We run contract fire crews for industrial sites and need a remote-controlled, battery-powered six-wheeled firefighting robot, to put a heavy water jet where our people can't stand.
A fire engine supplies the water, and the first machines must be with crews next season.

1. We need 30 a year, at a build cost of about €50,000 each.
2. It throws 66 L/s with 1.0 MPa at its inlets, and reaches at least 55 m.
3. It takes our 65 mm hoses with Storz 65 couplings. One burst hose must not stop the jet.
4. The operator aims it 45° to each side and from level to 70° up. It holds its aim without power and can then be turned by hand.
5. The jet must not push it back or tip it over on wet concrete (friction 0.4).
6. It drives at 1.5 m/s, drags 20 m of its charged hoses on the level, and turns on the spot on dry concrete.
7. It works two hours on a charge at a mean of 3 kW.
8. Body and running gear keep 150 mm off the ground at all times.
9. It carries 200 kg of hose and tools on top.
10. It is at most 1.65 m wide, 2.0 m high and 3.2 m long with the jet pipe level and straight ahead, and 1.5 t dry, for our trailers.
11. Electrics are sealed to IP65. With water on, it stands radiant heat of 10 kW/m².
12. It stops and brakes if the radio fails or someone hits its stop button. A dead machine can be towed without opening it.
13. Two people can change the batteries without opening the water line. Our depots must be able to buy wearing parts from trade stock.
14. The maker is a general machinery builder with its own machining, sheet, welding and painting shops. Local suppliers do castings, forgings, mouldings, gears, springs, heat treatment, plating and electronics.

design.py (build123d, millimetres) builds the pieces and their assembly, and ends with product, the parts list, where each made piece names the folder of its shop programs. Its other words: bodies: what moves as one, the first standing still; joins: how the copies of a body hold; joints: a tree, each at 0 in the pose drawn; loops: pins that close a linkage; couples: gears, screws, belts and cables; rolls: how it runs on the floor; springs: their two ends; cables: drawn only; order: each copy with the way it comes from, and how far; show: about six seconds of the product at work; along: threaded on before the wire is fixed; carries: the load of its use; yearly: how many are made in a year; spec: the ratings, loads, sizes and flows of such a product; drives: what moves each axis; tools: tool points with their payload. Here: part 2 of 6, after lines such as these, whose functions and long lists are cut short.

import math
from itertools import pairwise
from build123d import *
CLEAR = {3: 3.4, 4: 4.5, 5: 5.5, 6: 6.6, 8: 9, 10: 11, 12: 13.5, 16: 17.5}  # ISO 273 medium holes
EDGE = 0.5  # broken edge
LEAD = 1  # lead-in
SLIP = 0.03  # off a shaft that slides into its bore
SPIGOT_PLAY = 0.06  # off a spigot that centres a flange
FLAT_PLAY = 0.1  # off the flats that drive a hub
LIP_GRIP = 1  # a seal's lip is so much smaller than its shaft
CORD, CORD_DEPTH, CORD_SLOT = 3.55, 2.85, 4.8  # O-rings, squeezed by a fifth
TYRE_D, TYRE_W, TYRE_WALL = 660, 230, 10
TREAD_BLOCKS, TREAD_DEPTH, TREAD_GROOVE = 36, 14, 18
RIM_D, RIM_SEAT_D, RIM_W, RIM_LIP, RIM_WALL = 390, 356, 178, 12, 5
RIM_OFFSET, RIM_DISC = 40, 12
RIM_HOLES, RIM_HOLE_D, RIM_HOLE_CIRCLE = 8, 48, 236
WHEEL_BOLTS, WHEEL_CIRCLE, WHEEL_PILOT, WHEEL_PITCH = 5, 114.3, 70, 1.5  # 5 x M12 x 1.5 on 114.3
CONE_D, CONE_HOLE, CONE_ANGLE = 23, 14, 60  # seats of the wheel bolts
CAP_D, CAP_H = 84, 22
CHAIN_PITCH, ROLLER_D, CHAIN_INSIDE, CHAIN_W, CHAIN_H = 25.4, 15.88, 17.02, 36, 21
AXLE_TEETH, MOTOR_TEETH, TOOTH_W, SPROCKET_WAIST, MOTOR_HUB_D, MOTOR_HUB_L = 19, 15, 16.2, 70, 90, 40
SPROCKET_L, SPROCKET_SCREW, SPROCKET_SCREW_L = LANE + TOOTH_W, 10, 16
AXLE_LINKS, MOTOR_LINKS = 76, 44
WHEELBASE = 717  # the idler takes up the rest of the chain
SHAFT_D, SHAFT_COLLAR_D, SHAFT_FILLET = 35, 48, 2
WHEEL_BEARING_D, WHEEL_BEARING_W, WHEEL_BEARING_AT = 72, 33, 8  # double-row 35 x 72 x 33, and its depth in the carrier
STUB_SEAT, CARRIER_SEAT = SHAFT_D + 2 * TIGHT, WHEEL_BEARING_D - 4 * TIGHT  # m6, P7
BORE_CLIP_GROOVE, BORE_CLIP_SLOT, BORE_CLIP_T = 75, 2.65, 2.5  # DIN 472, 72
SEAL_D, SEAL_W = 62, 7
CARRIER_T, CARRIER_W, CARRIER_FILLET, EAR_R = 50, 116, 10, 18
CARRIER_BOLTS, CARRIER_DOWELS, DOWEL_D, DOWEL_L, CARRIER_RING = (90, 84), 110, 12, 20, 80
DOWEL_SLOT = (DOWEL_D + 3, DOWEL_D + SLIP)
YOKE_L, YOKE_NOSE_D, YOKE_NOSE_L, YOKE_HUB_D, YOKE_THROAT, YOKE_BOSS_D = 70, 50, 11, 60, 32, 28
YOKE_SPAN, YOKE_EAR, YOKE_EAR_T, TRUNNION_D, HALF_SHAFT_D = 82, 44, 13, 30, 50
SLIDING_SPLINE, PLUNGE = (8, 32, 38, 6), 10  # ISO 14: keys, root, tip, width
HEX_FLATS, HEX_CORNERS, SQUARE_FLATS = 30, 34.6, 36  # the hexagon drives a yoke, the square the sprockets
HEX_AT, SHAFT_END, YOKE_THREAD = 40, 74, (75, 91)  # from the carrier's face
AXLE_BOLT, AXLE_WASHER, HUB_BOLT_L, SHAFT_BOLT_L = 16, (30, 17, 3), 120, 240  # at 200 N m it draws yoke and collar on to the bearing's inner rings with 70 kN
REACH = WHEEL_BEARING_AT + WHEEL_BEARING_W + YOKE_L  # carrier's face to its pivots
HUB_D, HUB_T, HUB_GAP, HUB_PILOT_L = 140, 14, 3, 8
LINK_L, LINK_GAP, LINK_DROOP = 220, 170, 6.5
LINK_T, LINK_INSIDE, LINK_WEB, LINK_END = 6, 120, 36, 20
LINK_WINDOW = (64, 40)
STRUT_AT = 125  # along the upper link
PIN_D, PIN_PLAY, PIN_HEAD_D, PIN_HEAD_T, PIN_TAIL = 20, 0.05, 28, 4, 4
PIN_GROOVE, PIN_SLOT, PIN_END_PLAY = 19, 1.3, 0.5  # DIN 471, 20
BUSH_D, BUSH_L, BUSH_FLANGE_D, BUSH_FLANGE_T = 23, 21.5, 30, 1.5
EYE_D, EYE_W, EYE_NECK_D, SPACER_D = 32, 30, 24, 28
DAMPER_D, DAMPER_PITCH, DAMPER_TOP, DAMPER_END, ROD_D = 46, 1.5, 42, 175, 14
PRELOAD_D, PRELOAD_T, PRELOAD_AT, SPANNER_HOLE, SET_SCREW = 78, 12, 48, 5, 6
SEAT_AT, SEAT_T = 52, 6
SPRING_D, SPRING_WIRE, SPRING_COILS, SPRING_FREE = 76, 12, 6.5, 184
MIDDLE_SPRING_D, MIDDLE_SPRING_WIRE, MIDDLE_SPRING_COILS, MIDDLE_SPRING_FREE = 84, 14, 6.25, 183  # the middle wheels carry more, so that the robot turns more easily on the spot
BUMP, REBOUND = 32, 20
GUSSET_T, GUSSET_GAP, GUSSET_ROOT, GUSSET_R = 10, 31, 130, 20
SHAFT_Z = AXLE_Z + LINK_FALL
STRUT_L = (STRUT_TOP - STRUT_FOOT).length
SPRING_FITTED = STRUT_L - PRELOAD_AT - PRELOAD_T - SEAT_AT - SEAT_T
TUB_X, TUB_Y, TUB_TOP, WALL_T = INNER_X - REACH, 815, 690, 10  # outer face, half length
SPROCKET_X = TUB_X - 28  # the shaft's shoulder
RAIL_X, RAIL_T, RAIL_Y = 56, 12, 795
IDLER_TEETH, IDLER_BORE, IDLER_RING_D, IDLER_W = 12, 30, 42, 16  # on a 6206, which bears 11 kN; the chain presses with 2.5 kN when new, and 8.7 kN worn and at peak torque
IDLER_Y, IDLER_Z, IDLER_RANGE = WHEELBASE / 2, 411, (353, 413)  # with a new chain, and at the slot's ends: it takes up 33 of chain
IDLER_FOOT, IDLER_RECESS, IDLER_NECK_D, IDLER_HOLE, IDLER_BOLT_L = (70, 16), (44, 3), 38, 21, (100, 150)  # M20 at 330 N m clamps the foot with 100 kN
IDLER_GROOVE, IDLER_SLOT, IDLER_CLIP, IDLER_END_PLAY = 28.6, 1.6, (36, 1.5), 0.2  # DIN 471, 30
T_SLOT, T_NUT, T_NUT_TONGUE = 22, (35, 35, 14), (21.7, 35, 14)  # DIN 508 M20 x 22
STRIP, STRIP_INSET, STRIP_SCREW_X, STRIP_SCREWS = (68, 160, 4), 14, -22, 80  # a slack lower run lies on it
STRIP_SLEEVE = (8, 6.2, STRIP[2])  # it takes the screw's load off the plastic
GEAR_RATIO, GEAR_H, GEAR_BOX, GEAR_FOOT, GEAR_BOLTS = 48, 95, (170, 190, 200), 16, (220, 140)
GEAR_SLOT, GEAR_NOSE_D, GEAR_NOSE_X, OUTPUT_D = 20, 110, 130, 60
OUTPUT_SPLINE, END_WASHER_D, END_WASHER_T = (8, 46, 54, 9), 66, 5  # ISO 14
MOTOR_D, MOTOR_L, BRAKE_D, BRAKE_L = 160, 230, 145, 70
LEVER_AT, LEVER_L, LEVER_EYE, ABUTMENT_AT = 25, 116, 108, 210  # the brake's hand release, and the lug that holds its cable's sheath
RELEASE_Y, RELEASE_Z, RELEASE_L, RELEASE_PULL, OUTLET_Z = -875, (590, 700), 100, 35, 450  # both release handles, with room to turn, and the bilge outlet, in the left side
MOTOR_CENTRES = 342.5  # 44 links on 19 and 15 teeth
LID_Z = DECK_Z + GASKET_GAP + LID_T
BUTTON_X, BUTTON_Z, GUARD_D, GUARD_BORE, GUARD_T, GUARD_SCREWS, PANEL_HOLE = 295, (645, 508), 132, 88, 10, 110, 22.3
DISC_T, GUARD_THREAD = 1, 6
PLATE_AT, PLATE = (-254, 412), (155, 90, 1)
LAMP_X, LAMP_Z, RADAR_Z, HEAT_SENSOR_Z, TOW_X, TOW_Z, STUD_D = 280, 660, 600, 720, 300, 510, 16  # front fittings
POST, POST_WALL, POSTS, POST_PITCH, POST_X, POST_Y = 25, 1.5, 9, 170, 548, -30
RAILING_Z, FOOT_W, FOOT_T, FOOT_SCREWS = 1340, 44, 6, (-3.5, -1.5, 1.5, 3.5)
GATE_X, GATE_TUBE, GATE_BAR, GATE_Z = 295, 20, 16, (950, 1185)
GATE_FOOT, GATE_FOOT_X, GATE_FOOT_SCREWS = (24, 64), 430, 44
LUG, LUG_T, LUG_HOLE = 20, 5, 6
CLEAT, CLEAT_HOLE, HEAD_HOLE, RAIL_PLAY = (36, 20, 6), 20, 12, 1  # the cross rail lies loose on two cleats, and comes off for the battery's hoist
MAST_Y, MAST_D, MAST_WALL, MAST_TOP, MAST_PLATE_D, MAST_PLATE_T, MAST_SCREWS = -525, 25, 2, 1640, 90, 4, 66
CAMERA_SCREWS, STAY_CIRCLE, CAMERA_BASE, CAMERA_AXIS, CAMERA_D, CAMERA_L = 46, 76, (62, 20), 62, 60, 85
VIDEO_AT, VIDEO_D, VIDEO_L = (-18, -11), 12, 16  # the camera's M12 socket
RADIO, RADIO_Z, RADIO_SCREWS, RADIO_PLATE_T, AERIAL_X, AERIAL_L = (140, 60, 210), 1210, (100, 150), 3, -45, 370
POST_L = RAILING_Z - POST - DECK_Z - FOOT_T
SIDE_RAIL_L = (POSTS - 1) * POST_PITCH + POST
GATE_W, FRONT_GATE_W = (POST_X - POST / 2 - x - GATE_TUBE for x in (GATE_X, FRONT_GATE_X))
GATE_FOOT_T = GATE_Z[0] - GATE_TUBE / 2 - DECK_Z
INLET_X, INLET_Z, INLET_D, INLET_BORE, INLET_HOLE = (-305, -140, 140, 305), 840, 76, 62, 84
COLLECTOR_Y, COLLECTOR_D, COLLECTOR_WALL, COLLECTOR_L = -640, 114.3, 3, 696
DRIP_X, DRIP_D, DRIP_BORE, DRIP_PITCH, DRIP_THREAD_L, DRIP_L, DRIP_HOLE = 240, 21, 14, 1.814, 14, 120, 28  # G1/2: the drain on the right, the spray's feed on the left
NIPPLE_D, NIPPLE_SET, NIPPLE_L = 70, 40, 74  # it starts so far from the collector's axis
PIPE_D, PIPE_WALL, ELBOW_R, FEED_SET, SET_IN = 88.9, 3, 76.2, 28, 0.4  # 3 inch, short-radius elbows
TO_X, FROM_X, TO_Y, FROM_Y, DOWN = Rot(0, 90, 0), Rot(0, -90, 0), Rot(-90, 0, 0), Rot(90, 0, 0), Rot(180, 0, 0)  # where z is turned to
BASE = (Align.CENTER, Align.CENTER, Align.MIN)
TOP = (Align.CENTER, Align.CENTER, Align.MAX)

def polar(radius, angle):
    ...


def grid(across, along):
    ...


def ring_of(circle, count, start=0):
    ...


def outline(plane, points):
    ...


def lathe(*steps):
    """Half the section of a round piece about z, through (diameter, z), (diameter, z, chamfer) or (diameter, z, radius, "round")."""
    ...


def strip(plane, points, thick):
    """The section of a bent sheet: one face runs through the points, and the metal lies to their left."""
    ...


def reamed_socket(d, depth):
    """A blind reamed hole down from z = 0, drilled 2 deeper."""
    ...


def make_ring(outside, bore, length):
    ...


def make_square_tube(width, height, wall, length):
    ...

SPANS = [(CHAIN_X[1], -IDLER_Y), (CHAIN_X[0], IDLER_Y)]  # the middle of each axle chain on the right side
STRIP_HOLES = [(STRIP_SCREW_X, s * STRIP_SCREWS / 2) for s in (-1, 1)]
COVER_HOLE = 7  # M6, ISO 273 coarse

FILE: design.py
def make_button_disc():
    return make_ring(GUARD_BORE - 1, PANEL_HOLE, DISC_T)


def make_rating_plate():
    with BuildPart() as plate:
        with BuildSketch():
            RectangleRounded(*PLATE[:2], 4)
        extrude(amount=PLATE[2])
    return plate.part


# ---------------------------------------------------------------- railing and mast

def make_rail_foot():
    with BuildPart() as foot:
        with BuildSketch():
            RectangleRounded(FOOT_W, SIDE_RAIL_L - POST + FOOT_W, 6)
            with Locations([(0, k * POST_PITCH) for k in FOOT_SCREWS]):
                Circle(COVER_HOLE / 2, mode=Mode.SUBTRACT)
            with GridLocations(0, POST_PITCH, 1, POSTS):
                Circle(3, mode=Mode.SUBTRACT)  # vents the posts
        extrude(amount=FOOT_T)
    return foot.part


def make_post():
    return make_square_tube(POST, POST, POST_WALL, POST_L)


def make_side_rail():
    return make_square_tube(POST, POST, POST_WALL, SIDE_RAIL_L)


def make_cross_rail():  # its screws' heads pass the upper wall and clamp the lower one
    length = 2 * (POST_X - RAIL_PLAY) - POST
    with BuildPart() as rail:
        add(make_square_tube(POST, POST, POST_WALL, length))
        with Locations([Pos(0, 0, z) * FROM_X for z in (CLEAT_HOLE - RAIL_PLAY, length + RAIL_PLAY - CLEAT_HOLE)]):
            Hole(COVER_HOLE / 2)
            Cylinder(HEAD_HOLE / 2, POST, align=BASE, mode=Mode.SUBTRACT)
    return rail.part


def make_rail_cleat():
    with BuildPart() as cleat:
        Box(*CLEAT, align=(Align.MAX, Align.CENTER, Align.MAX))
        with Locations((-CLEAT_HOLE, 0)):
            Hole(6 / 2)  # M6
    return cleat.part


def make_gate_rail():
    return make_square_tube(GATE_TUBE, GATE_TUBE, POST_WALL, GATE_W)


def make_gate_stile():
    return make_square_tube(GATE_TUBE, GATE_TUBE, POST_WALL, RAILING_Z - GATE_Z[0] + GATE_TUBE / 2)


def make_lower_gate_bar():
    return make_square_tube(GATE_BAR, GATE_BAR, POST_WALL, GATE_Z[1] - GATE_Z[0] - GATE_TUBE)


def make_upper_gate_bar():
    return make_square_tube(GATE_BAR, GATE_BAR, POST_WALL, RAILING_Z - GATE_Z[1] - 1.5 * GATE_TUBE)


def make_front_gate_rail():
    return make_square_tube(GATE_TUBE, GATE_TUBE, POST_WALL, FRONT_GATE_W)


def make_front_gate_bar():
    return make_square_tube(GATE_BAR, GATE_BAR, POST_WALL, RAILING_Z - GATE_Z[0] - 1.5 * GATE_TUBE)


def make_gate_foot():  # braces the railing sideways
    with BuildPart() as foot:
        with BuildSketch():
            RectangleRounded(*GATE_FOOT, 6)
            with Locations(ring_of(GATE_FOOT_SCREWS, 2, 90)):
                Circle(COVER_HOLE / 2, mode=Mode.SUBTRACT)
        extrude(amount=GATE_FOOT_T)
    return foot.part


def make_stay_lug():
    with BuildPart() as lug:
        with BuildSketch():
            Rectangle(LUG, LUG, align=(Align.CENTER, Align.MIN))
            with Locations((0, LUG)):
                Circle(LUG / 2)
                Circle(LUG_HOLE / 2, mode=Mode.SUBTRACT)
        extrude(amount=LUG_T / 2, both=True)
    return lug.part


def make_mast_tube():
    return make_ring(MAST_D, MAST_D - 2 * MAST_WALL, MAST_TOP - LID_Z - MAST_PLATE_T)


def make_mast_foot():
    with BuildPart() as foot:
        Cylinder(MAST_PLATE_D / 2, MAST_PLATE_T, align=BASE)
        Hole(MAST_D / 2 - MAST_WALL)
        with Locations(ring_of(MAST_SCREWS, 4, 45)):
            Hole(CLEAR[6] / 2)
    return foot.part


def make_mast_top():
    with BuildPart() as top:
        Cylinder(MAST_PLATE_D / 2, MAST_PLATE_T, align=BASE)
        with Locations(VIDEO_AT):
            Hole(VIDEO_D / 2 + LEAD)
        with Locations(ring_of(CAMERA_SCREWS, 3, -90)):
            Hole(CLEAR[4] / 2)
        with Locations(ring_of(STAY_CIRCLE, 3, 90)):
            Hole(LUG_HOLE / 2)
    return top.part


def make_radio_plate():
    with BuildPart() as plate:
        with BuildSketch():
            RectangleRounded(RADIO_SCREWS[0] + 24, RADIO_SCREWS[1] + 24, 8)
            with Locations(grid(*RADIO_SCREWS)):
                Circle(CLEAR[5] / 2, mode=Mode.SUBTRACT)
        extrude(amount=RADIO_PLATE_T)
    return plate.part


# ---------------------------------------------------------------- suspension and wheel ends

def carrier_profile():
    """The C-shaped section that wall carrier and upright are sawn from."""
    inner, outer = LINK_GAP / 2 - EAR_R, LINK_GAP / 2 + EAR_R
    with BuildSketch(Plane.XZ) as profile:
        Polygon((-outer, 0), (outer, 0), (outer, REACH), (inner, REACH), (inner, CARRIER_T), (-inner, CARRIER_T), (-inner, REACH), (-outer, REACH), align=None)
        rows = profile.vertices().group_by(Axis.Y)
        chamfer(rows[0], 2 * EAR_R)
        fillet(profile.vertices().filter_by_position(Axis.Y, CARRIER_T - 1, CARRIER_T + 1), CARRIER_FILLET)
        with Locations((-LINK_GAP / 2, REACH), (LINK_GAP / 2, REACH)):
            Circle(EAR_R)
    return profile.sketch


def make_carrier(bolted):
    seat, groove = WHEEL_BEARING_AT + WHEEL_BEARING_W, WHEEL_BEARING_AT - BORE_CLIP_SLOT
    with BuildPart() as carrier:
        extrude(carrier_profile(), CARRIER_W / 2, both=True)
        revolve(lathe((0, 0), (CARRIER_SEAT + 2 * EDGE, 0), (CARRIER_SEAT, EDGE), (CARRIER_SEAT, groove), (BORE_CLIP_GROOVE, groove), (BORE_CLIP_GROOVE, WHEEL_BEARING_AT),
                      (CARRIER_SEAT, WHEEL_BEARING_AT), (CARRIER_SEAT, seat), (SEAL_D, seat), (SEAL_D, CARRIER_T), (0, CARRIER_T)), Axis.Z, mode=Mode.SUBTRACT)
        with Locations([Pos(s * LINK_GAP / 2, 0, REACH) * TO_Y for s in (-1, 1)]):
            Hole(BUSH_D / 2)
        if bolted:
            with Locations(grid(*CARRIER_BOLTS)):
                Hole(CLEAR[10] / 2)
            with Locations([Pos(p) * DOWN for p in ring_of(CARRIER_DOWELS, 2)]):
                add(reamed_socket(DOWEL_D, DOWEL_D), mode=Mode.SUBTRACT)
            with BuildSketch():
                with Locations((CARRIER_DOWELS / 2, 0)):
                    SlotOverall(*DOWEL_SLOT)  # takes up the scatter in the dowels' distance
            extrude(amount=DOWEL_D, mode=Mode.SUBTRACT)
            add(make_ring(CARRIER_RING + 2 * CORD_SLOT, CARRIER_RING, CORD_DEPTH), mode=Mode.SUBTRACT)
    return carrier.part


def make_wall_carrier():
    return make_carrier(bolted=True)


def make_upright():
    return make_carrier(bolted=False)


def make_suspension_link():
    half = LINK_INSIDE / 2 + LINK_T
    with BuildPart() as link:
        extrude(strip(Plane.YZ.offset(-LINK_END), [(half, -LINK_END), (half, LINK_WEB), (-half, LINK_WEB), (-half, -LINK_END)], LINK_T), LINK_L + 2 * LINK_END)
        fillet(link.edges().filter_by(Axis.Y).group_by(Axis.Z)[0], LINK_END * 0.75)
        with Locations([Pos(x, 0, 0) * TO_Y for x in (0, STRUT_AT, LINK_L)]):
            Hole(PIN_D / 2)
        with BuildSketch(Plane.XY.offset(LINK_WEB)):
            with Locations((STRUT_AT, 0)):
                RectangleRounded(*LINK_WINDOW, 8)
        extrude(amount=-LINK_T, mode=Mode.SUBTRACT)
    return link.part


PIVOT_GRIP, STRUT_GRIP = LINK_INSIDE + 2 * LINK_T, GUSSET_GAP + 2 * GUSSET_T


def pin_steps(grip, stock=0):
    d, groove = PIN_D - PIN_PLAY + stock, grip + PIN_END_PLAY
    end = groove + PIN_SLOT + PIN_TAIL
    return [(0, -PIN_HEAD_T), (PIN_HEAD_D, -PIN_HEAD_T, EDGE), (PIN_HEAD_D, 0), (d, 0), (d, groove), (PIN_GROOVE, groove), (PIN_GROOVE, groove + PIN_SLOT),
            (d, groove + PIN_SLOT), (d, end, LEAD + stock / 2), (0, end)]


def make_pin(grip):
    with BuildPart() as pin:
        revolve(lathe(*pin_steps(grip)), Axis.Z)
    return pin.part


def make_pivot_pin():
    return make_pin(PIVOT_GRIP)


def make_strut_pin():
    return make_pin(STRUT_GRIP)


def make_strut_spacer():
    length, bore = (LINK_INSIDE - EYE_W) / 2 - EDGE, PIN_D + 0.25
    with BuildPart() as spacer:
        revolve(lathe((bore, 0, EDGE), (SPACER_D, 0, EDGE), (SPACER_D, length, EDGE), (bore, length, EDGE)), Axis.Z)
    return spacer.part


def make_strut_spring():
    return make_ring(SPRING_D, SPRING_D - 2 * SPRING_WIRE, SPRING_FITTED)


def make_middle_strut_spring():
    return make_ring(MIDDLE_SPRING_D, MIDDLE_SPRING_D - 2 * MIDDLE_SPRING_WIRE, SPRING_FITTED)


SPANNER_HOLES = ring_of((PRELOAD_D + DAMPER_D) / 2, 2, 90)


def make_preload_nut():  # M46 x 1.5
    with BuildPart() as nut:
        revolve(lathe((DAMPER_D, 0), (PRELOAD_D, 0, LEAD), (PRELOAD_D, PRELOAD_T, LEAD), (DAMPER_D, PRELOAD_T)), Axis.Z)
        with Locations(SPANNER_HOLES):
            Hole(SPANNER_HOLE / 2)
        with Locations(Pos(0, 0, PRELOAD_T / 2) * TO_X):
            Cylinder(SET_SCREW / 2, PRELOAD_D, align=BASE, mode=Mode.SUBTRACT)
    return nut.part


def stub_steps(stock):
    """The end that hub and drive shaft share, from the bearing's shoulder on; z is measured from the carrier's face."""
    seat = STUB_SEAT + stock
    return [(SHAFT_COLLAR_D, WHEEL_BEARING_AT, EDGE), (seat, WHEEL_BEARING_AT, SHAFT_FILLET - stock / 2, "round"), (seat, HEX_AT - LEAD), (HEX_CORNERS, HEX_AT), (HEX_CORNERS, SHAFT_END, 3),
            (CLEAR[AXLE_BOLT], SHAFT_END)]


def flats(across, count):
    """The section of a square or hexagon with a flat toward y."""
    with BuildSketch() as section:
        RegularPolygon(across / 2, count, major_radius=False, rotation=90 + 180 / count)
    return section.sketch


def milled_off(across, count, start, end):
    """What the mill takes off a shaft to leave its flats."""
    with BuildPart() as chips:
        with BuildSketch(Plane.XY.offset(start)):
            Circle(across)
            add(flats(across - FLAT_PLAY, count), mode=Mode.SUBTRACT)
        extrude(amount=end - start)
    return chips.part


HUB_FACE = -HUB_GAP - HUB_T
HUB_END = HUB_FACE - HUB_PILOT_L


def hub_steps(stock=0):
    pilot = WHEEL_PILOT - 0.1
    return [(CLEAR[AXLE_BOLT], HUB_END), (pilot, HUB_END, LEAD), (pilot, HUB_FACE), (HUB_D, HUB_FACE, LEAD), (HUB_D, -HUB_GAP, LEAD), (SHAFT_COLLAR_D, -HUB_GAP), *stub_steps(stock)]


def make_wheel_hub():
    with BuildPart() as hub:
        revolve(lathe(*hub_steps()), Axis.Z)
        add(milled_off(HEX_FLATS, 6, HEX_AT, SHAFT_END), mode=Mode.SUBTRACT)
        with Locations(ring_of(WHEEL_CIRCLE, WHEEL_BOLTS)):
            Hole(12 / 2)  # M12 x 1.5
    return hub.part


SHAFT_SHOULDER, SHAFT_TAIL = SPROCKET_X - TUB_X, HUB_END + HUB_BOLT_L - SHAFT_BOLT_L
SQUARE_END = SHAFT_SHOULDER - 64  # 10 short of the flange bearing, which takes up the weldment's scatter


def shaft_steps(stock=0):
    tail = SHAFT_D - SLIP + stock
    return [(CLEAR[AXLE_BOLT], SHAFT_TAIL), (tail, SHAFT_TAIL, LEAD + stock / 2), (tail, SQUARE_END), (SHAFT_COLLAR_D, SQUARE_END, 3), *stub_steps(stock)]


def make_drive_shaft():
    with BuildPart() as shaft:
        revolve(lathe(*shaft_steps()), Axis.Z)
        add(milled_off(SQUARE_FLATS, 4, SQUARE_END, SHAFT_SHOULDER), mode=Mode.SUBTRACT)
        add(milled_off(HEX_FLATS, 6, HEX_AT, SHAFT_END), mode=Mode.SUBTRACT)
    return shaft.part


IDLER_SHOULDERS = [x - IDLER_W / 2 - RAIL_X for x, _ in SPANS]  # from the rail, for the inner and the outer chain
IDLER_CLIP_AT = IDLER_W + IDLER_END_PLAY
IDLER_JOURNAL_L = IDLER_CLIP_AT + IDLER_SLOT + PIN_TAIL


def make_idler_axle(shoulder):
    """Its foot stands on the rail at z = 0, and is hollow for the tongue of the T-slot nut."""
    (foot, foot_t), (recess, depth), journal = IDLER_FOOT, IDLER_RECESS, IDLER_BORE - SLIP
    groove, end = shoulder + IDLER_CLIP_AT, shoulder + IDLER_JOURNAL_L
    with BuildPart() as axle:
        revolve(lathe((IDLER_HOLE, depth), (recess, depth), (recess, 0, EDGE), (foot, 0, EDGE), (foot, foot_t, LEAD), (IDLER_NECK_D, foot_t, 4), (IDLER_NECK_D, shoulder, EDGE), (journal, shoulder),
                      (journal, groove), (IDLER_GROOVE, groove), (IDLER_GROOVE, groove + IDLER_SLOT), (journal, groove + IDLER_SLOT), (journal, end, EDGE), (IDLER_HOLE, end)), Axis.Z)
    return axle.part


def make_short_idler_axle():
    return make_idler_axle(IDLER_SHOULDERS[0])


def make_long_idler_axle():
    return make_idler_axle(IDLER_SHOULDERS[1])


def make_floor_strip():
    with BuildPart() as pad:
        with BuildSketch():
            RectangleRounded(*STRIP[:2], 6)
            with Locations(STRIP_HOLES):
                Circle((STRIP_SLEEVE[0] + EDGE) / 2, mode=Mode.SUBTRACT)
        extrude(amount=STRIP[2])
    return pad.part


# ---------------------------------------------------------------- running gear that is bought

def make_tyre():
    bead, half, seat, under = RIM_W / 2, TYRE_W / 2, RIM_SEAT_D / 2, TYRE_D / 2 - TREAD_DEPTH
    shoulder, waist = half - 12, (TYRE_D + RIM_D) / 4
    with BuildPart() as tyre:
        with BuildSketch(Plane.XZ):
            with BuildLine():
                Polyline((under - TYRE_WALL, 0), (under - TYRE_WALL - 8, shoulder - 16))
                ThreePointArc((under - TYRE_WALL - 8, shoulder - 16), (waist, half - TYRE_WALL), (RIM_D / 2 + 4, bead - TYRE_WALL))
                Polyline((RIM_D / 2 + 4, bead - TYRE_WALL), (seat, bead - TYRE_WALL), (seat, bead), (RIM_D / 2 + 1, bead), (RIM_D / 2 + 6, bead + 10))
                ThreePointArc((RIM_D / 2 + 6, bead + 10), (waist, half), (under, shoulder))
                RadiusArc((under, shoulder), (TYRE_D / 2 - 2, shoulder - 20), 22)
                Polyline((TYRE_D / 2 - 2, shoulder - 20), (TYRE_D / 2, bead / 2), (TYRE_D / 2, 0))
                mirror(about=Plane.XZ)
            make_face()
            with Locations((TYRE_D / 2, -bead / 3), (TYRE_D / 2, bead / 3)):
                Rectangle(2 * TREAD_DEPTH - 4, TREAD_GROOVE / 2, mode=Mode.SUBTRACT)
        revolve(axis=Axis.Z)
        for way, start in ((1, 0), (-1, 180 / TREAD_BLOCKS)):  # staggered grooves that run over the shoulders
            groove = outline(Plane.XZ, [(under, -8 * way), (under, (shoulder - 12) * way), (under - 24, half * way), (TYRE_D / 2 + 2, half * way), (TYRE_D / 2 + 2, -8 * way)])
            with PolarLocations(0, TREAD_BLOCKS, start):
                add(extrude(groove, TREAD_GROOVE / 2, both=True, mode=Mode.PRIVATE), mode=Mode.SUBTRACT)
    return tyre.part


def make_rim():
    bead, lip, inside, face = RIM_W / 2, RIM_W / 2 + RIM_LIP, RIM_SEAT_D - 2 * RIM_WALL, RIM_OFFSET + RIM_DISC
    with BuildPart() as rim:
        revolve(lathe((inside, -bead - 4), (RIM_D - 12, -lip), (RIM_D, -lip, 2), (RIM_D, -bead), (RIM_SEAT_D, -bead), (RIM_SEAT_D, bead), (RIM_D, bead), (RIM_D, lip, 3),
                      (RIM_D - 20, lip, 2), (RIM_D - 26, bead + 4), (inside, bead), (inside - 14, bead - 14), (inside - 36, face + 6), (HUB_D + 30, face), (WHEEL_PILOT, face),
                      (WHEEL_PILOT, RIM_OFFSET, LEAD), (HUB_D + 10, RIM_OFFSET), (inside - 30, face - 2), (inside, face)), Axis.Z)
        with Locations(ring_of(RIM_HOLE_CIRCLE, RIM_HOLES, 20)):
            Hole(RIM_HOLE_D / 2)
        with Locations((0, 0, face)), Locations(ring_of(WHEEL_CIRCLE, WHEEL_BOLTS)):
            CounterSinkHole(CONE_HOLE / 2, CONE_D / 2, counter_sink_angle=CONE_ANGLE)
    return rim.part


CONE_DEPTH, WHEEL_BOLT_L = (CONE_D - CONE_HOLE) / 2 / math.tan(math.radians(CONE_ANGLE / 2)), RIM_DISC + HUB_T


def make_wheel_bolt():
    """The wide end of its cone lies on z = 0."""
    with BuildPart() as bolt:
        revolve(lathe((0, -WHEEL_BOLT_L), (12, -WHEEL_BOLT_L, LEAD), (12, -CONE_DEPTH), (CONE_HOLE, -CONE_DEPTH), (CONE_D, 0), (CONE_D, 2, EDGE), (0, 2)), Axis.Z)
        extrude(flats(17, 6), 14)
    return bolt.part


def make_hub_cap():
    with BuildPart() as cap:
        revolve(lathe((WHEEL_PILOT - 4, -3), (WHEEL_PILOT, -3), (WHEEL_PILOT, 0), (CAP_D, 0), (CAP_D - 8, CAP_H, 4), (0, CAP_H), (0, CAP_H - 2), (WHEEL_PILOT - 4, CAP_H - 4)), Axis.Z)
    return cap.part


def make_outer_ring(bore, outside, width):
    split = (bore + outside) / 2 + 0.1
    with BuildPart() as ring:
        revolve(lathe((split, 0), (outside, 0, EDGE), (outside, width, EDGE), (split, width)), Axis.Z)
    return ring.part


def make_inner_ring(bore, outside, width, edge=EDGE):
    split = (bore + outside) / 2
    with BuildPart() as ring:
        revolve(lathe((bore, 0, edge), (split, 0), (split, width), (bore, width, edge)), Axis.Z)
    return ring.part


def make_circlip(outside, bore, thick, gap):
    with BuildPart() as clip:
        Cylinder(outside / 2, thick, align=BASE)
        Hole(bore / 2)
        Box(outside, gap, thick, align=(Align.MIN, Align.CENTER, Align.MIN), mode=Mode.SUBTRACT)
    return clip.part


def make_lip_seal(outside, bore, width):
    with BuildPart() as seal:
        revolve(lathe((outside, 0), (outside, width), (bore + 1, width), (bore, width - 1), (bore - LIP_GRIP, 1.5), (bore, 1), (bore + 3, 1), (bore + 3, width - 2), (outside - 3, width - 2), (outside - 3, 0)), Axis.Z)
    return seal.part


def make_pivot_bush():
    with BuildPart() as bush:
        revolve(lathe((PIN_D, BUSH_FLANGE_T - BUSH_L), (BUSH_D, BUSH_FLANGE_T - BUSH_L, EDGE), (BUSH_D, 0), (BUSH_FLANGE_D, 0), (BUSH_FLANGE_D, BUSH_FLANGE_T), (PIN_D, BUSH_FLANGE_T)), Axis.Z)
    return bush.part


def spline(keys, root, tip, width, play=0):
    """The section of a straight-sided spline; the play comes off the shaft."""
    with BuildSketch() as section:
        with PolarLocations(0, keys // 2, angular_range=180):
            Rectangle(tip + 2, width - play)
        Circle((tip - play) / 2, mode=Mode.INTERSECT)
        Circle((root - play) / 2)
    return section.sketch


def make_key(width, height, length):
    with BuildPart() as key:
        with BuildSketch(Plane.YZ):
            SlotOverall(length, width, rotation=90)
        extrude(amount=height)
    return key.part


def make_fork():
    """The two ears of a cardan yoke about its cross, with their foot toward -z."""
    with BuildPart() as fork:
        with BuildSketch(Plane.XZ):
            Rectangle(YOKE_EAR, YOKE_THROAT + YOKE_EAR_T, align=(Align.CENTER, Align.MAX))
            Circle(YOKE_EAR / 2)
            Circle(TRUNNION_D / 2 + 0.05, mode=Mode.SUBTRACT)
        extrude(amount=YOKE_SPAN / 2, both=True)
        Box(YOKE_SPAN, YOKE_SPAN - 2 * YOKE_EAR_T, 2 * YOKE_THROAT, mode=Mode.SUBTRACT)
    return fork.part


def make_half_shaft_yoke():
    floor, boss = (z - REACH for z in YOKE_THREAD)
    with BuildPart() as yoke:
        add(make_fork())
        revolve(lathe((0, -YOKE_L), (YOKE_NOSE_D, -YOKE_L, LEAD), (YOKE_NOSE_D, YOKE_NOSE_L - YOKE_L), (YOKE_HUB_D, YOKE_NOSE_L - YOKE_L), (YOKE_HUB_D, -YOKE_THROAT, 3),
                      (YOKE_BOSS_D, -YOKE_THROAT), (YOKE_BOSS_D, boss, LEAD), (0, boss)), Axis.Z)
        with BuildSketch(Plane.XY.offset(floor)):
            add(flats(HEX_FLATS, 6))
        extrude(amount=-YOKE_L, mode=Mode.SUBTRACT)
        Hole(AXLE_BOLT / 2)  # M16
    return yoke.part


def make_half_shaft_cross():
    arm, ear = TRUNNION_D - 8, YOKE_SPAN / 2 - YOKE_EAR_T - 0.1
    trunnion = revolve(lathe((0, 0), (arm, 0), (arm, ear - 4), (TRUNNION_D + 4, ear - 2), (TRUNNION_D + 4, ear), (TRUNNION_D, ear), (TRUNNION_D, YOKE_SPAN / 2), (0, YOKE_SPAN / 2)), Axis.Z)
    with BuildPart() as cross:
        Box(arm + 4, arm + 4, arm + 2)
        with Locations(TO_X, FROM_X, TO_Y, FROM_Y):
            add(trunnion)
    return cross.part


SPLINE_L = LINK_L - 2 * (YOKE_THROAT + YOKE_EAR_T) - PLUNGE


def make_half_shaft_tube():
    with BuildPart() as tube:
        with Locations(Rot(0, 0, 90) * DOWN):
            add(make_fork())
        with BuildSketch(Plane.XY.offset(YOKE_THROAT + YOKE_EAR_T)):
            Circle(HALF_SHAFT_D / 2)
            add(spline(*SLIDING_SPLINE), mode=Mode.SUBTRACT)
        extrude(amount=SPLINE_L)
    return tube.part


def make_half_shaft_slider():
    with BuildPart() as slider:
        with Locations(Rot(0, 0, 90)):
            add(make_fork())
        with BuildSketch(Plane.XY.offset(-YOKE_THROAT - YOKE_EAR_T)):
            add(spline(*SLIDING_SPLINE, FLAT_PLAY))
        extrude(amount=-SPLINE_L)
    return slider.part


def make_damper_body():
    """From the upper eye down along z; threaded M46 x 1.5 for the preload nut."""
    with BuildPart() as body:
        revolve(lathe((0, 0), (EYE_NECK_D, 0), (EYE_NECK_D, DAMPER_TOP), (DAMPER_D, DAMPER_TOP, 2), (DAMPER_D, DAMPER_END, 2), (ROD_D + 0.1, DAMPER_END), (ROD_D + 0.1, DAMPER_TOP + 10), (0, DAMPER_TOP + 10)), Axis.Z)
        with Locations(TO_Y):
            Cylinder(EYE_D / 2, EYE_W)
            Hole(PIN_D / 2)
    return body.part


def make_damper_rod():
    """From the lower eye up along z, with the spring seat and the bump stop."""
    seat, buffer, top = SEAT_AT + SEAT_T, STRUT_L - DAMPER_END - BUMP, STRUT_L - DAMPER_TOP - 12 - BUMP
    with BuildPart() as rod:
        revolve(lathe((0, 0), (EYE_NECK_D, 0), (EYE_NECK_D, SEAT_AT), (PRELOAD_D, SEAT_AT, 2), (PRELOAD_D, seat), (SPRING_D - 2 * SPRING_WIRE - 2, seat), (DAMPER_D - 6, buffer), (ROD_D, buffer), (ROD_D, top), (0, top)), Axis.Z)
        with Locations(TO_Y):
            Cylinder(EYE_D / 2, EYE_W)
            Hole(PIN_D / 2)
    return rod.part


def pitch_radius(teeth):
    return CHAIN_PITCH / 2 / math.sin(math.pi / teeth)


def make_sprocket(teeth, hub, length):
    """Without its bore. The teeth start at z = 0 and the hub points to -z; a tooth gap points along x."""
    pitch, seat = pitch_radius(teeth), ROLLER_D / 2 + 0.3
    with BuildPart() as sprocket:
        with BuildSketch():
            Circle(pitch + 5.8)
            with PolarLocations(pitch, teeth):
                Circle(seat, mode=Mode.SUBTRACT)
                Polygon((-3, -seat + 0.7), (7, -seat - 3.2), (7, seat + 3.2), (-3, seat - 0.7), align=None, mode=Mode.SUBTRACT)
        extrude(amount=-TOOTH_W)
        Cylinder(hub / 2, length, align=TOP)
    return sprocket.part


def make_axle_sprocket():
    """For two single chains."""
    with BuildPart() as sprocket:
        add(make_sprocket(AXLE_TEETH, SPROCKET_WAIST, SPROCKET_L / 2))
        mirror(about=Plane.XY.offset(-SPROCKET_L / 2))
        extrude(flats(SQUARE_FLATS, 4), -SPROCKET_L, mode=Mode.SUBTRACT)
        with Locations(Pos(0, 0, -SPROCKET_L / 2) * TO_Y):
            Cylinder(SPROCKET_SCREW / 2, SPROCKET_WAIST, align=BASE, mode=Mode.SUBTRACT)
    return sprocket.part


def make_motor_sprocket():
    with BuildPart() as sprocket:
        add(make_sprocket(MOTOR_TEETH, MOTOR_HUB_D, MOTOR_HUB_L))
        extrude(spline(*OUTPUT_SPLINE), -MOTOR_HUB_L, mode=Mode.SUBTRACT)
    return sprocket.part

def make_idler_sprocket():
    """With its bearing's outer ring and seals, about the chain's middle plane."""
    with BuildPart() as sprocket:
        with Locations((0, 0, TOOTH_W / 2)):
            add(make_sprocket(IDLER_TEETH, SPROCKET_WAIST, TOOTH_W))
        Hole(IDLER_RING_D / 2 + 0.05)
    return sprocket.part


def make_t_slot_nut():
    with BuildPart() as nut:
        Box(*T_NUT, align=TOP)
        Box(*T_NUT_TONGUE, align=BASE)
        Hole(20 / 2)  # M20
    return nut.part


def make_shaft_end_washer():
    return make_ring(END_WASHER_D, CLEAR[12], END_WASHER_T)


def chain_pins(first, second, centres, links):
    """The pins of a chain round two sprockets, at the origin and on x, clockwise from the top of the first."""
    r1, r2 = pitch_radius(first), pitch_radius(second)
    lean = math.degrees(math.asin((r1 - r2) / centres))
    run, wrap = centres * math.cos(math.radians(lean)) / CHAIN_PITCH, second * (0.5 - lean / 180)
    pins = []
    for s in range(links):
        if s < run:
            pins.append(Vector(polar(r1, 90 - lean)) + Vector(polar(s * CHAIN_PITCH, -lean)))
        elif s < run + wrap:
            pins.append(Vector(centres, 0) + Vector(polar(r2, 90 - lean - (s - run) * 360 / second)))
        elif s < 2 * run + wrap:
            pins.append(Vector(centres, 0) + Vector(polar(r2, lean - 90)) - Vector(polar((s - run - wrap) * CHAIN_PITCH, lean)))
        else:
            pins.append(Vector(polar(r1, lean - 90 - (s - 2 * run - wrap) * 360 / first)))
    return pins


def make_chain(pins):
    links = [Location((a + b) / 2, (0, 0, math.degrees(math.atan2(b.Y - a.Y, b.X - a.X)))) for a, b in pairwise([*pins, pins[0]])]
    with BuildPart() as chain:
        with BuildSketch(Plane.XY.offset(CHAIN_INSIDE / 2), Plane.XY.offset(-CHAIN_W / 2)):  # inner and outer plates as one
            with Locations(pins):
                Circle(CHAIN_H / 2)
            with Locations(links):
                Rectangle(CHAIN_PITCH, ROLLER_D)
        extrude(amount=(CHAIN_W - CHAIN_INSIDE) / 2)
        with Locations(pins):
            Cylinder(ROLLER_D / 2, CHAIN_INSIDE)
    return chain.part


RUN_LINKS = (AXLE_LINKS - AXLE_TEETH) / 2


def idled_chain_pins():
    """The pins of an axle chain, clockwise from the top of its first sprocket, with the upper run under the idler."""
    idler, far = Vector(IDLER_Y, IDLER_Z - SHAFT_Z), Vector(WHEELBASE, 0)
    dip = (math.asin((pitch_radius(AXLE_TEETH) + pitch_radius(IDLER_TEETH)) / idler.length) - math.atan2(idler.Y, idler.X)) / math.tau  # in turns
    # Each wrap: centre, teeth, 1 over the top or -1 underneath, the link that lies there, and the turns before and after it. Both runs are drawn with as many links
    wraps = [(Vector(), AXLE_TEETH, 1, 0, 0, dip), (idler, IDLER_TEETH, -1, RUN_LINKS / 2, dip, dip), (far, AXLE_TEETH, 1, RUN_LINKS, dip, 0.5), (Vector(), AXLE_TEETH, 1, AXLE_LINKS, 0.5, 0)]
    seated = []
    for centre, teeth, side, link, before, after in wraps:
        start, end = link - before * teeth, link + after * teeth
        seated += [(s, centre + Vector(polar(pitch_radius(teeth), side * (90 - (s - link) * 360 / teeth)))) for s in sorted({start, *range(math.ceil(start), math.ceil(end)), end})]
    return [a + (b - a) * ((s - start) / (end - start)) for (start, a), (end, b) in pairwise(seated) for s in range(math.ceil(start), math.ceil(end))]


AXLE_PINS = idled_chain_pins()
MOTOR_PINS = chain_pins(AXLE_TEETH, MOTOR_TEETH, MOTOR_CENTRES, MOTOR_LINKS)


def make_reducer_case():
    """About the output axis, which runs along x."""
    with BuildPart() as case:
        with Locations((0, 0, -GEAR_H)):
            Box(*GEAR_BOX, align=BASE)
        fillet(case.edges().filter_by(Axis.X).group_by(Axis.Z)[-1], 40)
        with BuildSketch(Plane.XY.offset(-GEAR_H)):
            RectangleRounded(GEAR_BOLTS[0] + 36, GEAR_BOX[1], 10)
            with Locations(grid(*GEAR_BOLTS)):
                SlotCenterToCenter(GEAR_SLOT, CLEAR[12], rotation=90, mode=Mode.SUBTRACT)
        extrude(amount=GEAR_FOOT)
        with Locations(TO_X):
            Cylinder(GEAR_NOSE_D / 2, GEAR_NOSE_X, align=BASE)
            Cylinder(OUTPUT_D / 2 + 0.05, GEAR_NOSE_X, align=BASE, mode=Mode.SUBTRACT)
    return case.part


OUTPUT_END = SPROCKET_X - LEAD  # the washer bears on the sprocket


def make_reducer_shaft():
    shoulder = SPROCKET_X - MOTOR_HUB_L
    with BuildPart() as shaft:
        revolve(lathe((0, 1), (OUTPUT_D, 1), (OUTPUT_D, shoulder), (0, shoulder)), Axis.Z)
        with BuildSketch(Plane.XY.offset(shoulder)):
            add(spline(*OUTPUT_SPLINE, SPIGOT_PLAY))
        extrude(amount=OUTPUT_END - shoulder)
        with Locations((0, 0, OUTPUT_END)):
            Hole(6, 28)  # M12
    return shaft.part


def make_traction_motor():
    with BuildPart() as motor:
        fins = [step for z in range(30, MOTOR_L - 30, 30) for step in ((MOTOR_D - 14, z), (MOTOR_D - 14, z + 14), (MOTOR_D, z + 14), (MOTOR_D, z + 30))]
        revolve(lathe((0, 0), (MOTOR_D, 0), (MOTOR_D, 30), *fins, (MOTOR_D, MOTOR_L, 4), (0, MOTOR_L)), Axis.Z)
        with Locations((0, MOTOR_D / 2, 50)):
            Box(90, 50, 70)  # terminal box
        with BuildSketch(Plane.XY.offset(ABUTMENT_AT)):
            Rectangle(20, LEVER_L, align=(Align.CENTER, Align.MIN))
            with Locations((0, LEVER_EYE)):
                Circle(CLEAR[6] / 2, mode=Mode.SUBTRACT)
        extrude(amount=-6)
    return motor.part


def make_motor_brake():
    with BuildPart() as brake:
        revolve(lathe((0, 0), (BRAKE_D, 0), (BRAKE_D, BRAKE_L - 20, 4), (BRAKE_D / 2, BRAKE_L - 20), (BRAKE_D / 2, BRAKE_L, 3), (0, BRAKE_L)), Axis.Z)
        with Locations(Pos(0, 0, LEVER_AT) * TO_Y):
            Cylinder(5, LEVER_L, align=BASE)  # hand release
    return brake.part


def make_release_body():
    """The head of a control cable; its collar stands on z = 0."""
    with BuildPart() as body:
        revolve(lathe((0, -RELEASE_L), (14, -RELEASE_L, 2), (14, -14), (STUD_D, -14), (STUD_D, 0), (24, 0), (24, 8, LEAD), (9.1, 8), (9.1, 10 - RELEASE_L), (0, 10 - RELEASE_L)), Axis.Z)
    return body.part


def make_release_handle():
    with BuildPart() as handle:
        revolve(lathe((0, 10 - RELEASE_L), (9, 10 - RELEASE_L), (9, 40), (0, 40)), Axis.Z)
        with Locations(Pos(0, 0, 40) * TO_Y):
            Cylinder(8, 80)
        fillet(handle.faces().filter_by(Axis.Y).edges(), 4)
    return handle.part


# ---------------------------------------------------------------- units to their makers' data sheets

FLANGE_BEARING_UNIT_A = 117  # side of the flange
FLANGE_BEARING_UNIT_W = 90  # hub diameter at the flange
FLANGE_BEARING_UNIT_E = 92  # bolt spacing
FLANGE_BEARING_UNIT_HOLE = 14  # bolt hole
FLANGE_BEARING_UNIT_G = 16  # flange thickness
FLANGE_BEARING_UNIT_HUB = 34  # height of the housing
FLANGE_BEARING_UNIT_I = 19  # height of the bearing's middle
FLANGE_BEARING_UNIT_BORE = 35  # shaft diameter
FLANGE_BEARING_UNIT_SEAT = 72  # ball seat of the insert
FLANGE_BEARING_UNIT_B = 42.9  # inner ring's length
FLANGE_BEARING_UNIT_SHORT = 17.5  # inner ring from the middle to its short end
FLANGE_BEARING_UNIT_BO = 20  # insert's outer ring width
FLANGE_BEARING_UNIT_RIM = 46.1  # inner ring's outside
FLANGE_BEARING_UNIT_GRUB = 8  # two grub screws, 120 degrees apart
FLANGE_BEARING_UNIT_KEY = 4  # hexagon key for them
FLANGE_BEARING_UNIT_END = 7  # grub screws from the long end


def make_flange_bearing_unit_housing():
    with BuildPart() as housing:
        with BuildSketch():
            RectangleRounded(FLANGE_BEARING_UNIT_A, FLANGE_BEARING_UNIT_A, (FLANGE_BEARING_UNIT_A - FLANGE_BEARING_UNIT_E) / 2)
        extrude(amount=FLANGE_BEARING_UNIT_G)
        fillet(housing.edges().group_by(Axis.Z)[-1], 1.5)
        with Locations((0, 0, FLANGE_BEARING_UNIT_G)):
            Cone(FLANGE_BEARING_UNIT_W / 2 - 0.5, 0.46 * FLANGE_BEARING_UNIT_W, FLANGE_BEARING_UNIT_HUB - FLANGE_BEARING_UNIT_G, align=(Align.CENTER, Align.CENTER, Align.MIN))
        with Locations(Pos(0, 0, (FLANGE_BEARING_UNIT_G + FLANGE_BEARING_UNIT_HUB) / 2 + 1) * Rot(0, 0, -90) * Rot(0, 90, 0)):  # the grease nipple
            Cylinder(3.5, FLANGE_BEARING_UNIT_W / 2 + 4, align=(Align.CENTER, Align.CENTER, Align.MIN))
            Cylinder(2.2, FLANGE_BEARING_UNIT_W / 2 + 8, align=(Align.CENTER, Align.CENTER, Align.MIN))
        with Locations((0, 0, FLANGE_BEARING_UNIT_I)):
            Sphere(FLANGE_BEARING_UNIT_SEAT / 2 + 0.05, mode=Mode.SUBTRACT)  # the insert swivels in this seat
        with Locations((0, 0, FLANGE_BEARING_UNIT_I / 2)):
            Box(FLANGE_BEARING_UNIT_SEAT + 0.1, FLANGE_BEARING_UNIT_BO + 0.6, FLANGE_BEARING_UNIT_I, mode=Mode.SUBTRACT)  # the insert goes in here, turned on edge
        Cylinder(0.42 * FLANGE_BEARING_UNIT_A, 0.7 * FLANGE_BEARING_UNIT_G, mode=Mode.SUBTRACT)  # the back is hollow
        with GridLocations(FLANGE_BEARING_UNIT_E, FLANGE_BEARING_UNIT_E, 2, 2):
            Cylinder(FLANGE_BEARING_UNIT_HOLE / 2, 3 * FLANGE_BEARING_UNIT_G, mode=Mode.SUBTRACT)
    return housing.part


def make_flange_bearing_unit_outer_ring():
    with BuildPart() as ring:
        Sphere(FLANGE_BEARING_UNIT_SEAT / 2)
        Cylinder(FLANGE_BEARING_UNIT_SEAT, FLANGE_BEARING_UNIT_BO, mode=Mode.INTERSECT)
        Cylinder(FLANGE_BEARING_UNIT_RIM / 2 + 0.05, FLANGE_BEARING_UNIT_BO, mode=Mode.SUBTRACT)
        with Locations((0, 0, -FLANGE_BEARING_UNIT_BO / 2), (0, 0, FLANGE_BEARING_UNIT_BO / 2)):
            Cylinder(0.2 * FLANGE_BEARING_UNIT_RIM + 0.3 * FLANGE_BEARING_UNIT_SEAT, 2.4, mode=Mode.SUBTRACT)  # the seals lie a little deep
    return Pos(0, 0, FLANGE_BEARING_UNIT_I) * ring.part


def make_flange_bearing_unit_inner_ring():
    with BuildPart() as ring:
        Cylinder(FLANGE_BEARING_UNIT_RIM / 2, FLANGE_BEARING_UNIT_B, align=(Align.CENTER, Align.CENTER, Align.MIN))
        chamfer(ring.edges().filter_by(GeomType.CIRCLE), 0.6)
        Cylinder(FLANGE_BEARING_UNIT_BORE / 2, 3 * FLANGE_BEARING_UNIT_B, mode=Mode.SUBTRACT)
        for turn in (-100, 20):
            side = Pos(0, 0, FLANGE_BEARING_UNIT_B - FLANGE_BEARING_UNIT_END) * Rot(0, 0, turn) * Pos(FLANGE_BEARING_UNIT_RIM / 2, 0, 0) * Rot(0, 90, 0)
            with Locations(side):
                Cylinder(FLANGE_BEARING_UNIT_GRUB / 2, 1.6, mode=Mode.SUBTRACT)  # a grub screw, just under the surface
            with BuildSketch(Plane(side)):
                RegularPolygon(FLANGE_BEARING_UNIT_KEY / math.sqrt(3), 6)
            extrude(amount=-3, mode=Mode.SUBTRACT)
    return Pos(0, 0, FLANGE_BEARING_UNIT_I - FLANGE_BEARING_UNIT_SHORT) * ring.part


EXTERNAL_CIRCLIP_T = 1.2  # ring thickness
EXTERNAL_CIRCLIP_LUG = 4  # height of the lugs, across the ring
EXTERNAL_CIRCLIP_B = 2.6  # ring's width opposite the gap
EXTERNAL_CIRCLIP_HOLE = 2  # plier holes
EXTERNAL_CIRCLIP_WIDE = 4  # width of a lug, along the ring
EXTERNAL_CIRCLIP_GROOVE = 19  # groove diameter
EXTERNAL_CIRCLIP_GAP = 3.6  # gap between the lugs, fitted


def make_external_circlip_ring():
    inner = EXTERNAL_CIRCLIP_GROOVE / 2  # it sits on the groove's floor
    across = EXTERNAL_CIRCLIP_GAP / 2 + EXTERNAL_CIRCLIP_WIDE / 2  # from the middle to a plier hole
    with BuildPart() as ring:
        with BuildSketch() as flat:
            with Locations((0, 0.2 * EXTERNAL_CIRCLIP_B)):
                Circle(inner + 0.8 * EXTERNAL_CIRCLIP_B)  # off centre: the ring thins towards its lugs
            with Locations((-across, -0.6 * inner), (across, -0.6 * inner)):
                Rectangle(EXTERNAL_CIRCLIP_WIDE, inner + EXTERNAL_CIRCLIP_LUG, align=(Align.CENTER, Align.MAX))
            Circle(inner + EXTERNAL_CIRCLIP_LUG, mode=Mode.INTERSECT)
            Circle(inner, mode=Mode.SUBTRACT)
            Rectangle(EXTERNAL_CIRCLIP_GAP, inner + 2 * EXTERNAL_CIRCLIP_LUG, align=(Align.CENTER, Align.MAX), mode=Mode.SUBTRACT)
            fillet(flat.vertices(), 0.15 * EXTERNAL_CIRCLIP_B)
            down = math.sqrt((inner + EXTERNAL_CIRCLIP_LUG - EXTERNAL_CIRCLIP_HOLE) ** 2 - across**2)
            with Locations((-across, -down), (across, -down)):
                Circle(EXTERNAL_CIRCLIP_HOLE / 2, mode=Mode.SUBTRACT)  # for the pliers
        extrude(amount=EXTERNAL_CIRCLIP_T)
    return ring.part


INTERNAL_CIRCLIP_T = 2.5  # ring thickness
INTERNAL_CIRCLIP_LUG = 7.8  # height of the lugs, across the ring
INTERNAL_CIRCLIP_B = 6.4  # ring's width opposite the gap
INTERNAL_CIRCLIP_HOLE = 3  # plier holes
INTERNAL_CIRCLIP_GROOVE = 75  # groove diameter
INTERNAL_CIRCLIP_GAP = 9.6  # gap between the lugs, fitted


def make_internal_circlip_ring():
    outer = INTERNAL_CIRCLIP_GROOVE / 2  # it presses on the groove's floor
    reach, across = outer - INTERNAL_CIRCLIP_LUG + INTERNAL_CIRCLIP_HOLE, INTERNAL_CIRCLIP_GAP / 2 + INTERNAL_CIRCLIP_HOLE  # a plier hole from the middle of the ring, and of the gap
    turn = math.asin(across / reach)
    with BuildPart() as ring:
        with BuildSketch() as flat:
            Circle(outer + INTERNAL_CIRCLIP_B)
            with Locations((0, -0.2 * INTERNAL_CIRCLIP_B)):
                Circle(outer - 0.8 * INTERNAL_CIRCLIP_B, mode=Mode.SUBTRACT)  # off centre: the ring thins towards its lugs
            with Locations(Location((0, 0, 0), (0, 0, math.degrees(turn)))):
                with Locations((-INTERNAL_CIRCLIP_GAP / 4, -outer)):
                    Rectangle(2 * INTERNAL_CIRCLIP_HOLE + INTERNAL_CIRCLIP_GAP / 2, 2 * INTERNAL_CIRCLIP_LUG)
            mirror(about=Plane.YZ)
            Circle(outer, mode=Mode.INTERSECT)
            Rectangle(INTERNAL_CIRCLIP_GAP, 2 * outer, align=(Align.CENTER, Align.MAX), mode=Mode.SUBTRACT)
            fillet(flat.vertices(), 0.2 * INTERNAL_CIRCLIP_B)
            with Locations(*[(side * across, -reach * math.cos(turn)) for side in (-1, 1)]):
                Circle(INTERNAL_CIRCLIP_HOLE / 2, mode=Mode.SUBTRACT)  # for the pliers
        extrude(amount=INTERNAL_CIRCLIP_T)
    return ring.part


SPRING_PIN_D = 4  # nominal diameter: that of the drilled hole
SPRING_PIN_L = 20  # length
SPRING_PIN_WALL = 0.8  # wall thickness
SPRING_PIN_CHAMFER = 0.75  # length of the tapered ends
SPRING_PIN_SLOT = 0.48  # slot width, fitted


def make_spring_pin_pin():
    with BuildPart() as pin:
        with Locations((0, 0, -SPRING_PIN_L / 2)):
            Cylinder(SPRING_PIN_D / 2, SPRING_PIN_L)
            chamfer(pin.edges().filter_by(GeomType.CIRCLE), SPRING_PIN_CHAMFER, 0.5 * SPRING_PIN_WALL)
            Cylinder(SPRING_PIN_D / 2 - SPRING_PIN_WALL, SPRING_PIN_L, mode=Mode.SUBTRACT)
        with Locations((0, -SPRING_PIN_D / 2, -SPRING_PIN_L / 2)):
            Box(SPRING_PIN_SLOT, SPRING_PIN_D, SPRING_PIN_L, mode=Mode.SUBTRACT)
    return pin.part


GREASE_NIPPLE_D = 6  # thread, major diameter
GREASE_NIPPLE_DEEP = 5.5  # length of the thread
GREASE_NIPPLE_AF = 7  # hexagon, across flats
GREASE_NIPPLE_BODY = 3  # height of the hexagon
GREASE_NIPPLE_ANGLE = 0  # the head's lean from the thread's axis
GREASE_NIPPLE_Z = 3  # height at which the head's axis leaves the thread's
GREASE_NIPPLE_OUT = 0  # along the head's axis to its foot
GREASE_NIPPLE_HEAD = 6.5  # diameter of the head's bead, which the coupler grips


def make_grease_nipple_nipple():
    lean = math.radians(GREASE_NIPPLE_ANGLE)
    along = (math.sin(lean), 0, math.cos(lean))
    with BuildPart() as nipple:
        Cylinder(GREASE_NIPPLE_D / 2, GREASE_NIPPLE_DEEP, align=(Align.CENTER, Align.CENTER, Align.MAX))
        chamfer(nipple.edges().group_by(Axis.Z)[0], 0.6)
        with BuildSketch():
            RegularPolygon(GREASE_NIPPLE_AF / 2, 6, major_radius=False, rotation=30)  # a flat faces +x
        extrude(amount=GREASE_NIPPLE_BODY)
        with BuildSketch(Plane(origin=(0, 0, GREASE_NIPPLE_Z), x_dir=(along[2], 0, -along[0]), z_dir=(0, -1, 0))):  # half the head
            f = GREASE_NIPPLE_OUT
            Polygon((0, 0), (3, 0), (3, f), (2.45, f + 1.4), (2.45, f + 2.8), (GREASE_NIPPLE_HEAD / 2, f + 3.8), (GREASE_NIPPLE_HEAD / 2, f + 4.9), (1.6, f + 7.5), (0, f + 7.5), align=None)
        revolve(axis=Axis((0, 0, GREASE_NIPPLE_Z), along))
        with Locations(Plane(origin=(0, 0, GREASE_NIPPLE_Z), x_dir=(along[2], 0, -along[0]), z_dir=along).offset(GREASE_NIPPLE_OUT + 7.5)):
            Cylinder(1, 1, mode=Mode.SUBTRACT)
            with Locations((0, 0, -0.9)):
                Sphere(0.9)  # the ball that closes it
        with Locations((0, 0, -GREASE_NIPPLE_DEEP)):
            Cylinder(1.25, GREASE_NIPPLE_DEEP + GREASE_NIPPLE_Z, align=(Align.CENTER, Align.CENTER, Align.MIN), mode=Mode.SUBTRACT)
    return nipple.part


SET_SCREW_BRASS_D = 6  # thread, major diameter
SET_SCREW_BRASS_L = 16  # length with the tip
SET_SCREW_BRASS_PITCH = 1  # thread pitch, coarse
SET_SCREW_BRASS_KEY = 3  # hexagon socket, across flats
SET_SCREW_BRASS_SOCKET = 3.5  # socket depth
SET_SCREW_BRASS_TIP = 2.9  # tip diameter
SET_SCREW_BRASS_OUT = 1.4  # how far the tip stands out
SET_SCREW_BRASS_IN = 1.4  # how deep the tip sits in the screw


def make_set_screw_brass_screw():
    up = (Align.CENTER, Align.CENTER, Align.MIN)
    with BuildPart() as screw:
        with Locations((0, 0, SET_SCREW_BRASS_OUT)):
            Cylinder(SET_SCREW_BRASS_D / 2, SET_SCREW_BRASS_L - SET_SCREW_BRASS_OUT, align=up)
        chamfer(screw.edges().filter_by(GeomType.CIRCLE), 0.6 * SET_SCREW_BRASS_PITCH)
        with Locations((0, 0, SET_SCREW_BRASS_OUT)):
            Cylinder(SET_SCREW_BRASS_TIP / 2, SET_SCREW_BRASS_IN, align=up, mode=Mode.SUBTRACT)
        with BuildSketch(Plane.XY.offset(SET_SCREW_BRASS_L)):
            RegularPolygon(SET_SCREW_BRASS_KEY / 2, 6, major_radius=False)
        extrude(amount=-SET_SCREW_BRASS_SOCKET, mode=Mode.SUBTRACT)
    return screw.part


def make_set_screw_brass_tip():
    with BuildPart() as tip:
        Cylinder(SET_SCREW_BRASS_TIP / 2, SET_SCREW_BRASS_OUT + SET_SCREW_BRASS_IN, align=(Align.CENTER, Align.CENTER, Align.MIN))
        chamfer(tip.edges().sort_by(Axis.Z)[0], 0.08 * SET_SCREW_BRASS_TIP)
    return tip.part


# ---------------------------------------------------------------- waterway

def make_collector_tube():
    with BuildPart() as tube:
        with Locations(TO_X):
            Cylinder(COLLECTOR_D / 2, COLLECTOR_L)
            Hole(COLLECTOR_D / 2 - COLLECTOR_WALL)
        with Locations([Pos(x, 0, 0) * FROM_Y for x in INLET_X]):
            Cylinder((NIPPLE_D + SET_IN) / 2, COLLECTOR_D, align=BASE, mode=Mode.SUBTRACT)
        with Locations(TO_Y):
            Cylinder((PIPE_D + SET_IN) / 2, COLLECTOR_D, align=BASE, mode=Mode.SUBTRACT)
        with Locations(ring_of(2 * DRIP_X, 2)):
            Cylinder((DRIP_D + SET_IN) / 2, COLLECTOR_D, align=TOP, mode=Mode.SUBTRACT)
    return tube.part
